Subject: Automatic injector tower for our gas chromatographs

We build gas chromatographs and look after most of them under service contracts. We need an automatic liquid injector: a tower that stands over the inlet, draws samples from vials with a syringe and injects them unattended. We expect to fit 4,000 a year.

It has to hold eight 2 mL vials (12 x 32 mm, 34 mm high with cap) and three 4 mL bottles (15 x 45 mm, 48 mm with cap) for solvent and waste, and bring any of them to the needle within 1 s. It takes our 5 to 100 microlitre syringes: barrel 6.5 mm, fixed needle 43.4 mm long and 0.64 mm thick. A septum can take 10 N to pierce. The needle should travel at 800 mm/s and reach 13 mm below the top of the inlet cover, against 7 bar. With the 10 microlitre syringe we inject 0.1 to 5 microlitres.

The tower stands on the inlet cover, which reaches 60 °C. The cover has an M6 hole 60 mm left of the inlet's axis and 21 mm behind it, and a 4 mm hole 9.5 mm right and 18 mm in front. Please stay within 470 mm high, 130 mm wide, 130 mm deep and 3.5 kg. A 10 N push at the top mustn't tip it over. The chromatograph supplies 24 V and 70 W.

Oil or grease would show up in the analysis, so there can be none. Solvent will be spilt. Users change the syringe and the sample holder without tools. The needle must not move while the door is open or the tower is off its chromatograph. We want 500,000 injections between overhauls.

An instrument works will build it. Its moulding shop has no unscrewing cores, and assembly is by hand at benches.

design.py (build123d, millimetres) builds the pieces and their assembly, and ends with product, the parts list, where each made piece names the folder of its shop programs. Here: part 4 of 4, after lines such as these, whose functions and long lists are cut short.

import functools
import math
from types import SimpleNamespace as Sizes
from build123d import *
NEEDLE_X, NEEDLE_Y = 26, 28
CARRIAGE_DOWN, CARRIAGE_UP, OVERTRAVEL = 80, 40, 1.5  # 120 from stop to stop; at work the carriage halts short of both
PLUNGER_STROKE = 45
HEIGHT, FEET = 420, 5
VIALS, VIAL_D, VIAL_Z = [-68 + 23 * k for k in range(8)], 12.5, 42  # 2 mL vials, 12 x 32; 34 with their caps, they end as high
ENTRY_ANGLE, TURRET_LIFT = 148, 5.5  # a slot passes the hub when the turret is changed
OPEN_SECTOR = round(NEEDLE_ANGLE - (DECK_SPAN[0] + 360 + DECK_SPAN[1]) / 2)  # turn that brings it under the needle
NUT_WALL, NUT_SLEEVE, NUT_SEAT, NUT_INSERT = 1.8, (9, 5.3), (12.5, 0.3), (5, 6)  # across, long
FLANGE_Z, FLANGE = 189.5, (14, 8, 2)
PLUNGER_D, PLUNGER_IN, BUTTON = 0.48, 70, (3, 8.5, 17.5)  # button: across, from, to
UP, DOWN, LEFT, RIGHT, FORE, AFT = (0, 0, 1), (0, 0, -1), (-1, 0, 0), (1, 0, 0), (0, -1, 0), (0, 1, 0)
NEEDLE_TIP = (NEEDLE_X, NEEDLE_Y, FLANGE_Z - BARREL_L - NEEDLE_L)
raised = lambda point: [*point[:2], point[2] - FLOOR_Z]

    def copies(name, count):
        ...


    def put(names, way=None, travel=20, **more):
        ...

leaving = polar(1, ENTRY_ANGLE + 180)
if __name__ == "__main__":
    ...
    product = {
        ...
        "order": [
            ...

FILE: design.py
            put("Idler pin", FORE), put("Idler nut", AFT), put(["Carriage idler", "Carriage idler race"], FORE), put("Idler clip", LEFT), put("Carriage belt", in_place="wound"),
            put("Belt clamp", path=[[-3, 0, 0], [0, -30, 0]]), put(copies("Clamp screw", 2), RIGHT),
            {"group": "side plate", "steps": [put("Side plate"), put(copies("Standoff", 6), RIGHT), put("Cable holder-2", RIGHT), put("Side board", LEFT), put(copies("Side board screw", 6), LEFT)]},
            put("@side plate", LEFT), put(copies("Side plate screw", 3), LEFT),
            put(copies("Board spacer", 4), AFT), put("Rear board", AFT), put(copies("Rear board screw", 4), AFT), put("Cable clip", AFT), put("Earth screw", AFT), put("Plug", UP),
            {"group": "front cover", "steps": [put("Front cover"), put("Light pipe", AFT), put("Front board", AFT), put(copies("Front board screw", 2), AFT), put("Door catch", DOWN, 40), put("Catch screw", FORE)]},
            put("@front cover", FORE, 110), put(copies("Cover screw", 3), AFT), put(copies("Toe screw", 2), RIGHT), put("Rear cover", AFT), put(copies("Rear cover screw", 6), AFT),
            put("Drip tray", FORE, 80), put(copies("Tray screw", 2), DOWN),
            put("Turret", path=[[0, 0, TURRET_LIFT], [100 * leaving[0], 100 * leaving[1], 0]]),
            {"group": "nut", "steps": [put("Turret nut"), put("Nut insert", DOWN)]}, put("@nut", path=[[0, 0, NUT_SLEEVE[1] + 0.5], [0, -50, 0]]),
            {"group": "door", "steps": [put("Door"), put(["Magnet-2", "Sensor magnet"], AFT)]}, put("@door", FORE, 50), put("Hinge pin-1", DOWN, 14), put("Hinge pin-2", UP, 14),
            put("Mounting post", DOWN, 70),  # the post stands in the chromatograph and the tower is lowered over it
        ],
        "show": [
            {"move": {"carriage": CARRIAGE_UP - OVERTRAVEL}, "seconds": 0.4}, {"move": {"turret": VIALS[5] - VIALS[2]}, "seconds": 0.6},
            {"move": {"carriage": -17}, "seconds": 0.5}, {"move": {"plunger": PLUNGER_STROKE}, "seconds": 0.6}, {"move": {"plunger": 0}, "seconds": 0.3}, {"move": {"plunger": 25}, "seconds": 0.6},
            {"move": {"carriage": CARRIAGE_UP - OVERTRAVEL}, "seconds": 0.5}, {"move": {"turret": OPEN_SECTOR}, "seconds": 0.8},
            {"move": {"carriage": OVERTRAVEL - CARRIAGE_DOWN}, "seconds": 0.5}, {"move": {"plunger": 0}, "seconds": 0.2}, {"move": {"carriage": 0}, "seconds": 0.5}, {"move": {"turret": 0}, "seconds": 0.6},
        ],
        "stands": False, "mounted": ["Base-1", "Mounting post-1"], "part_of": "gas chromatograph",  # the base isn't bolted down: its weight, the post and the pin keep it in place
        "spec": {"size": [None, None, HEIGHT], "grams": 3100, "volts": 24, "watts": 70, "mates": [["Mounting post-1", "M6"]],
                 "flows": [{"of": "solvent", "bar": 7, "in": raised([NEEDLE_X, NEEDLE_Y, NEEDLE_TIP[2] + 1]), "out": raised([NEEDLE_X, NEEDLE_Y, FLANGE_Z - PLUNGER_IN + 1]), "open": {"plunger": PLUNGER_STROKE}, "bore": 0.1}]},
    }
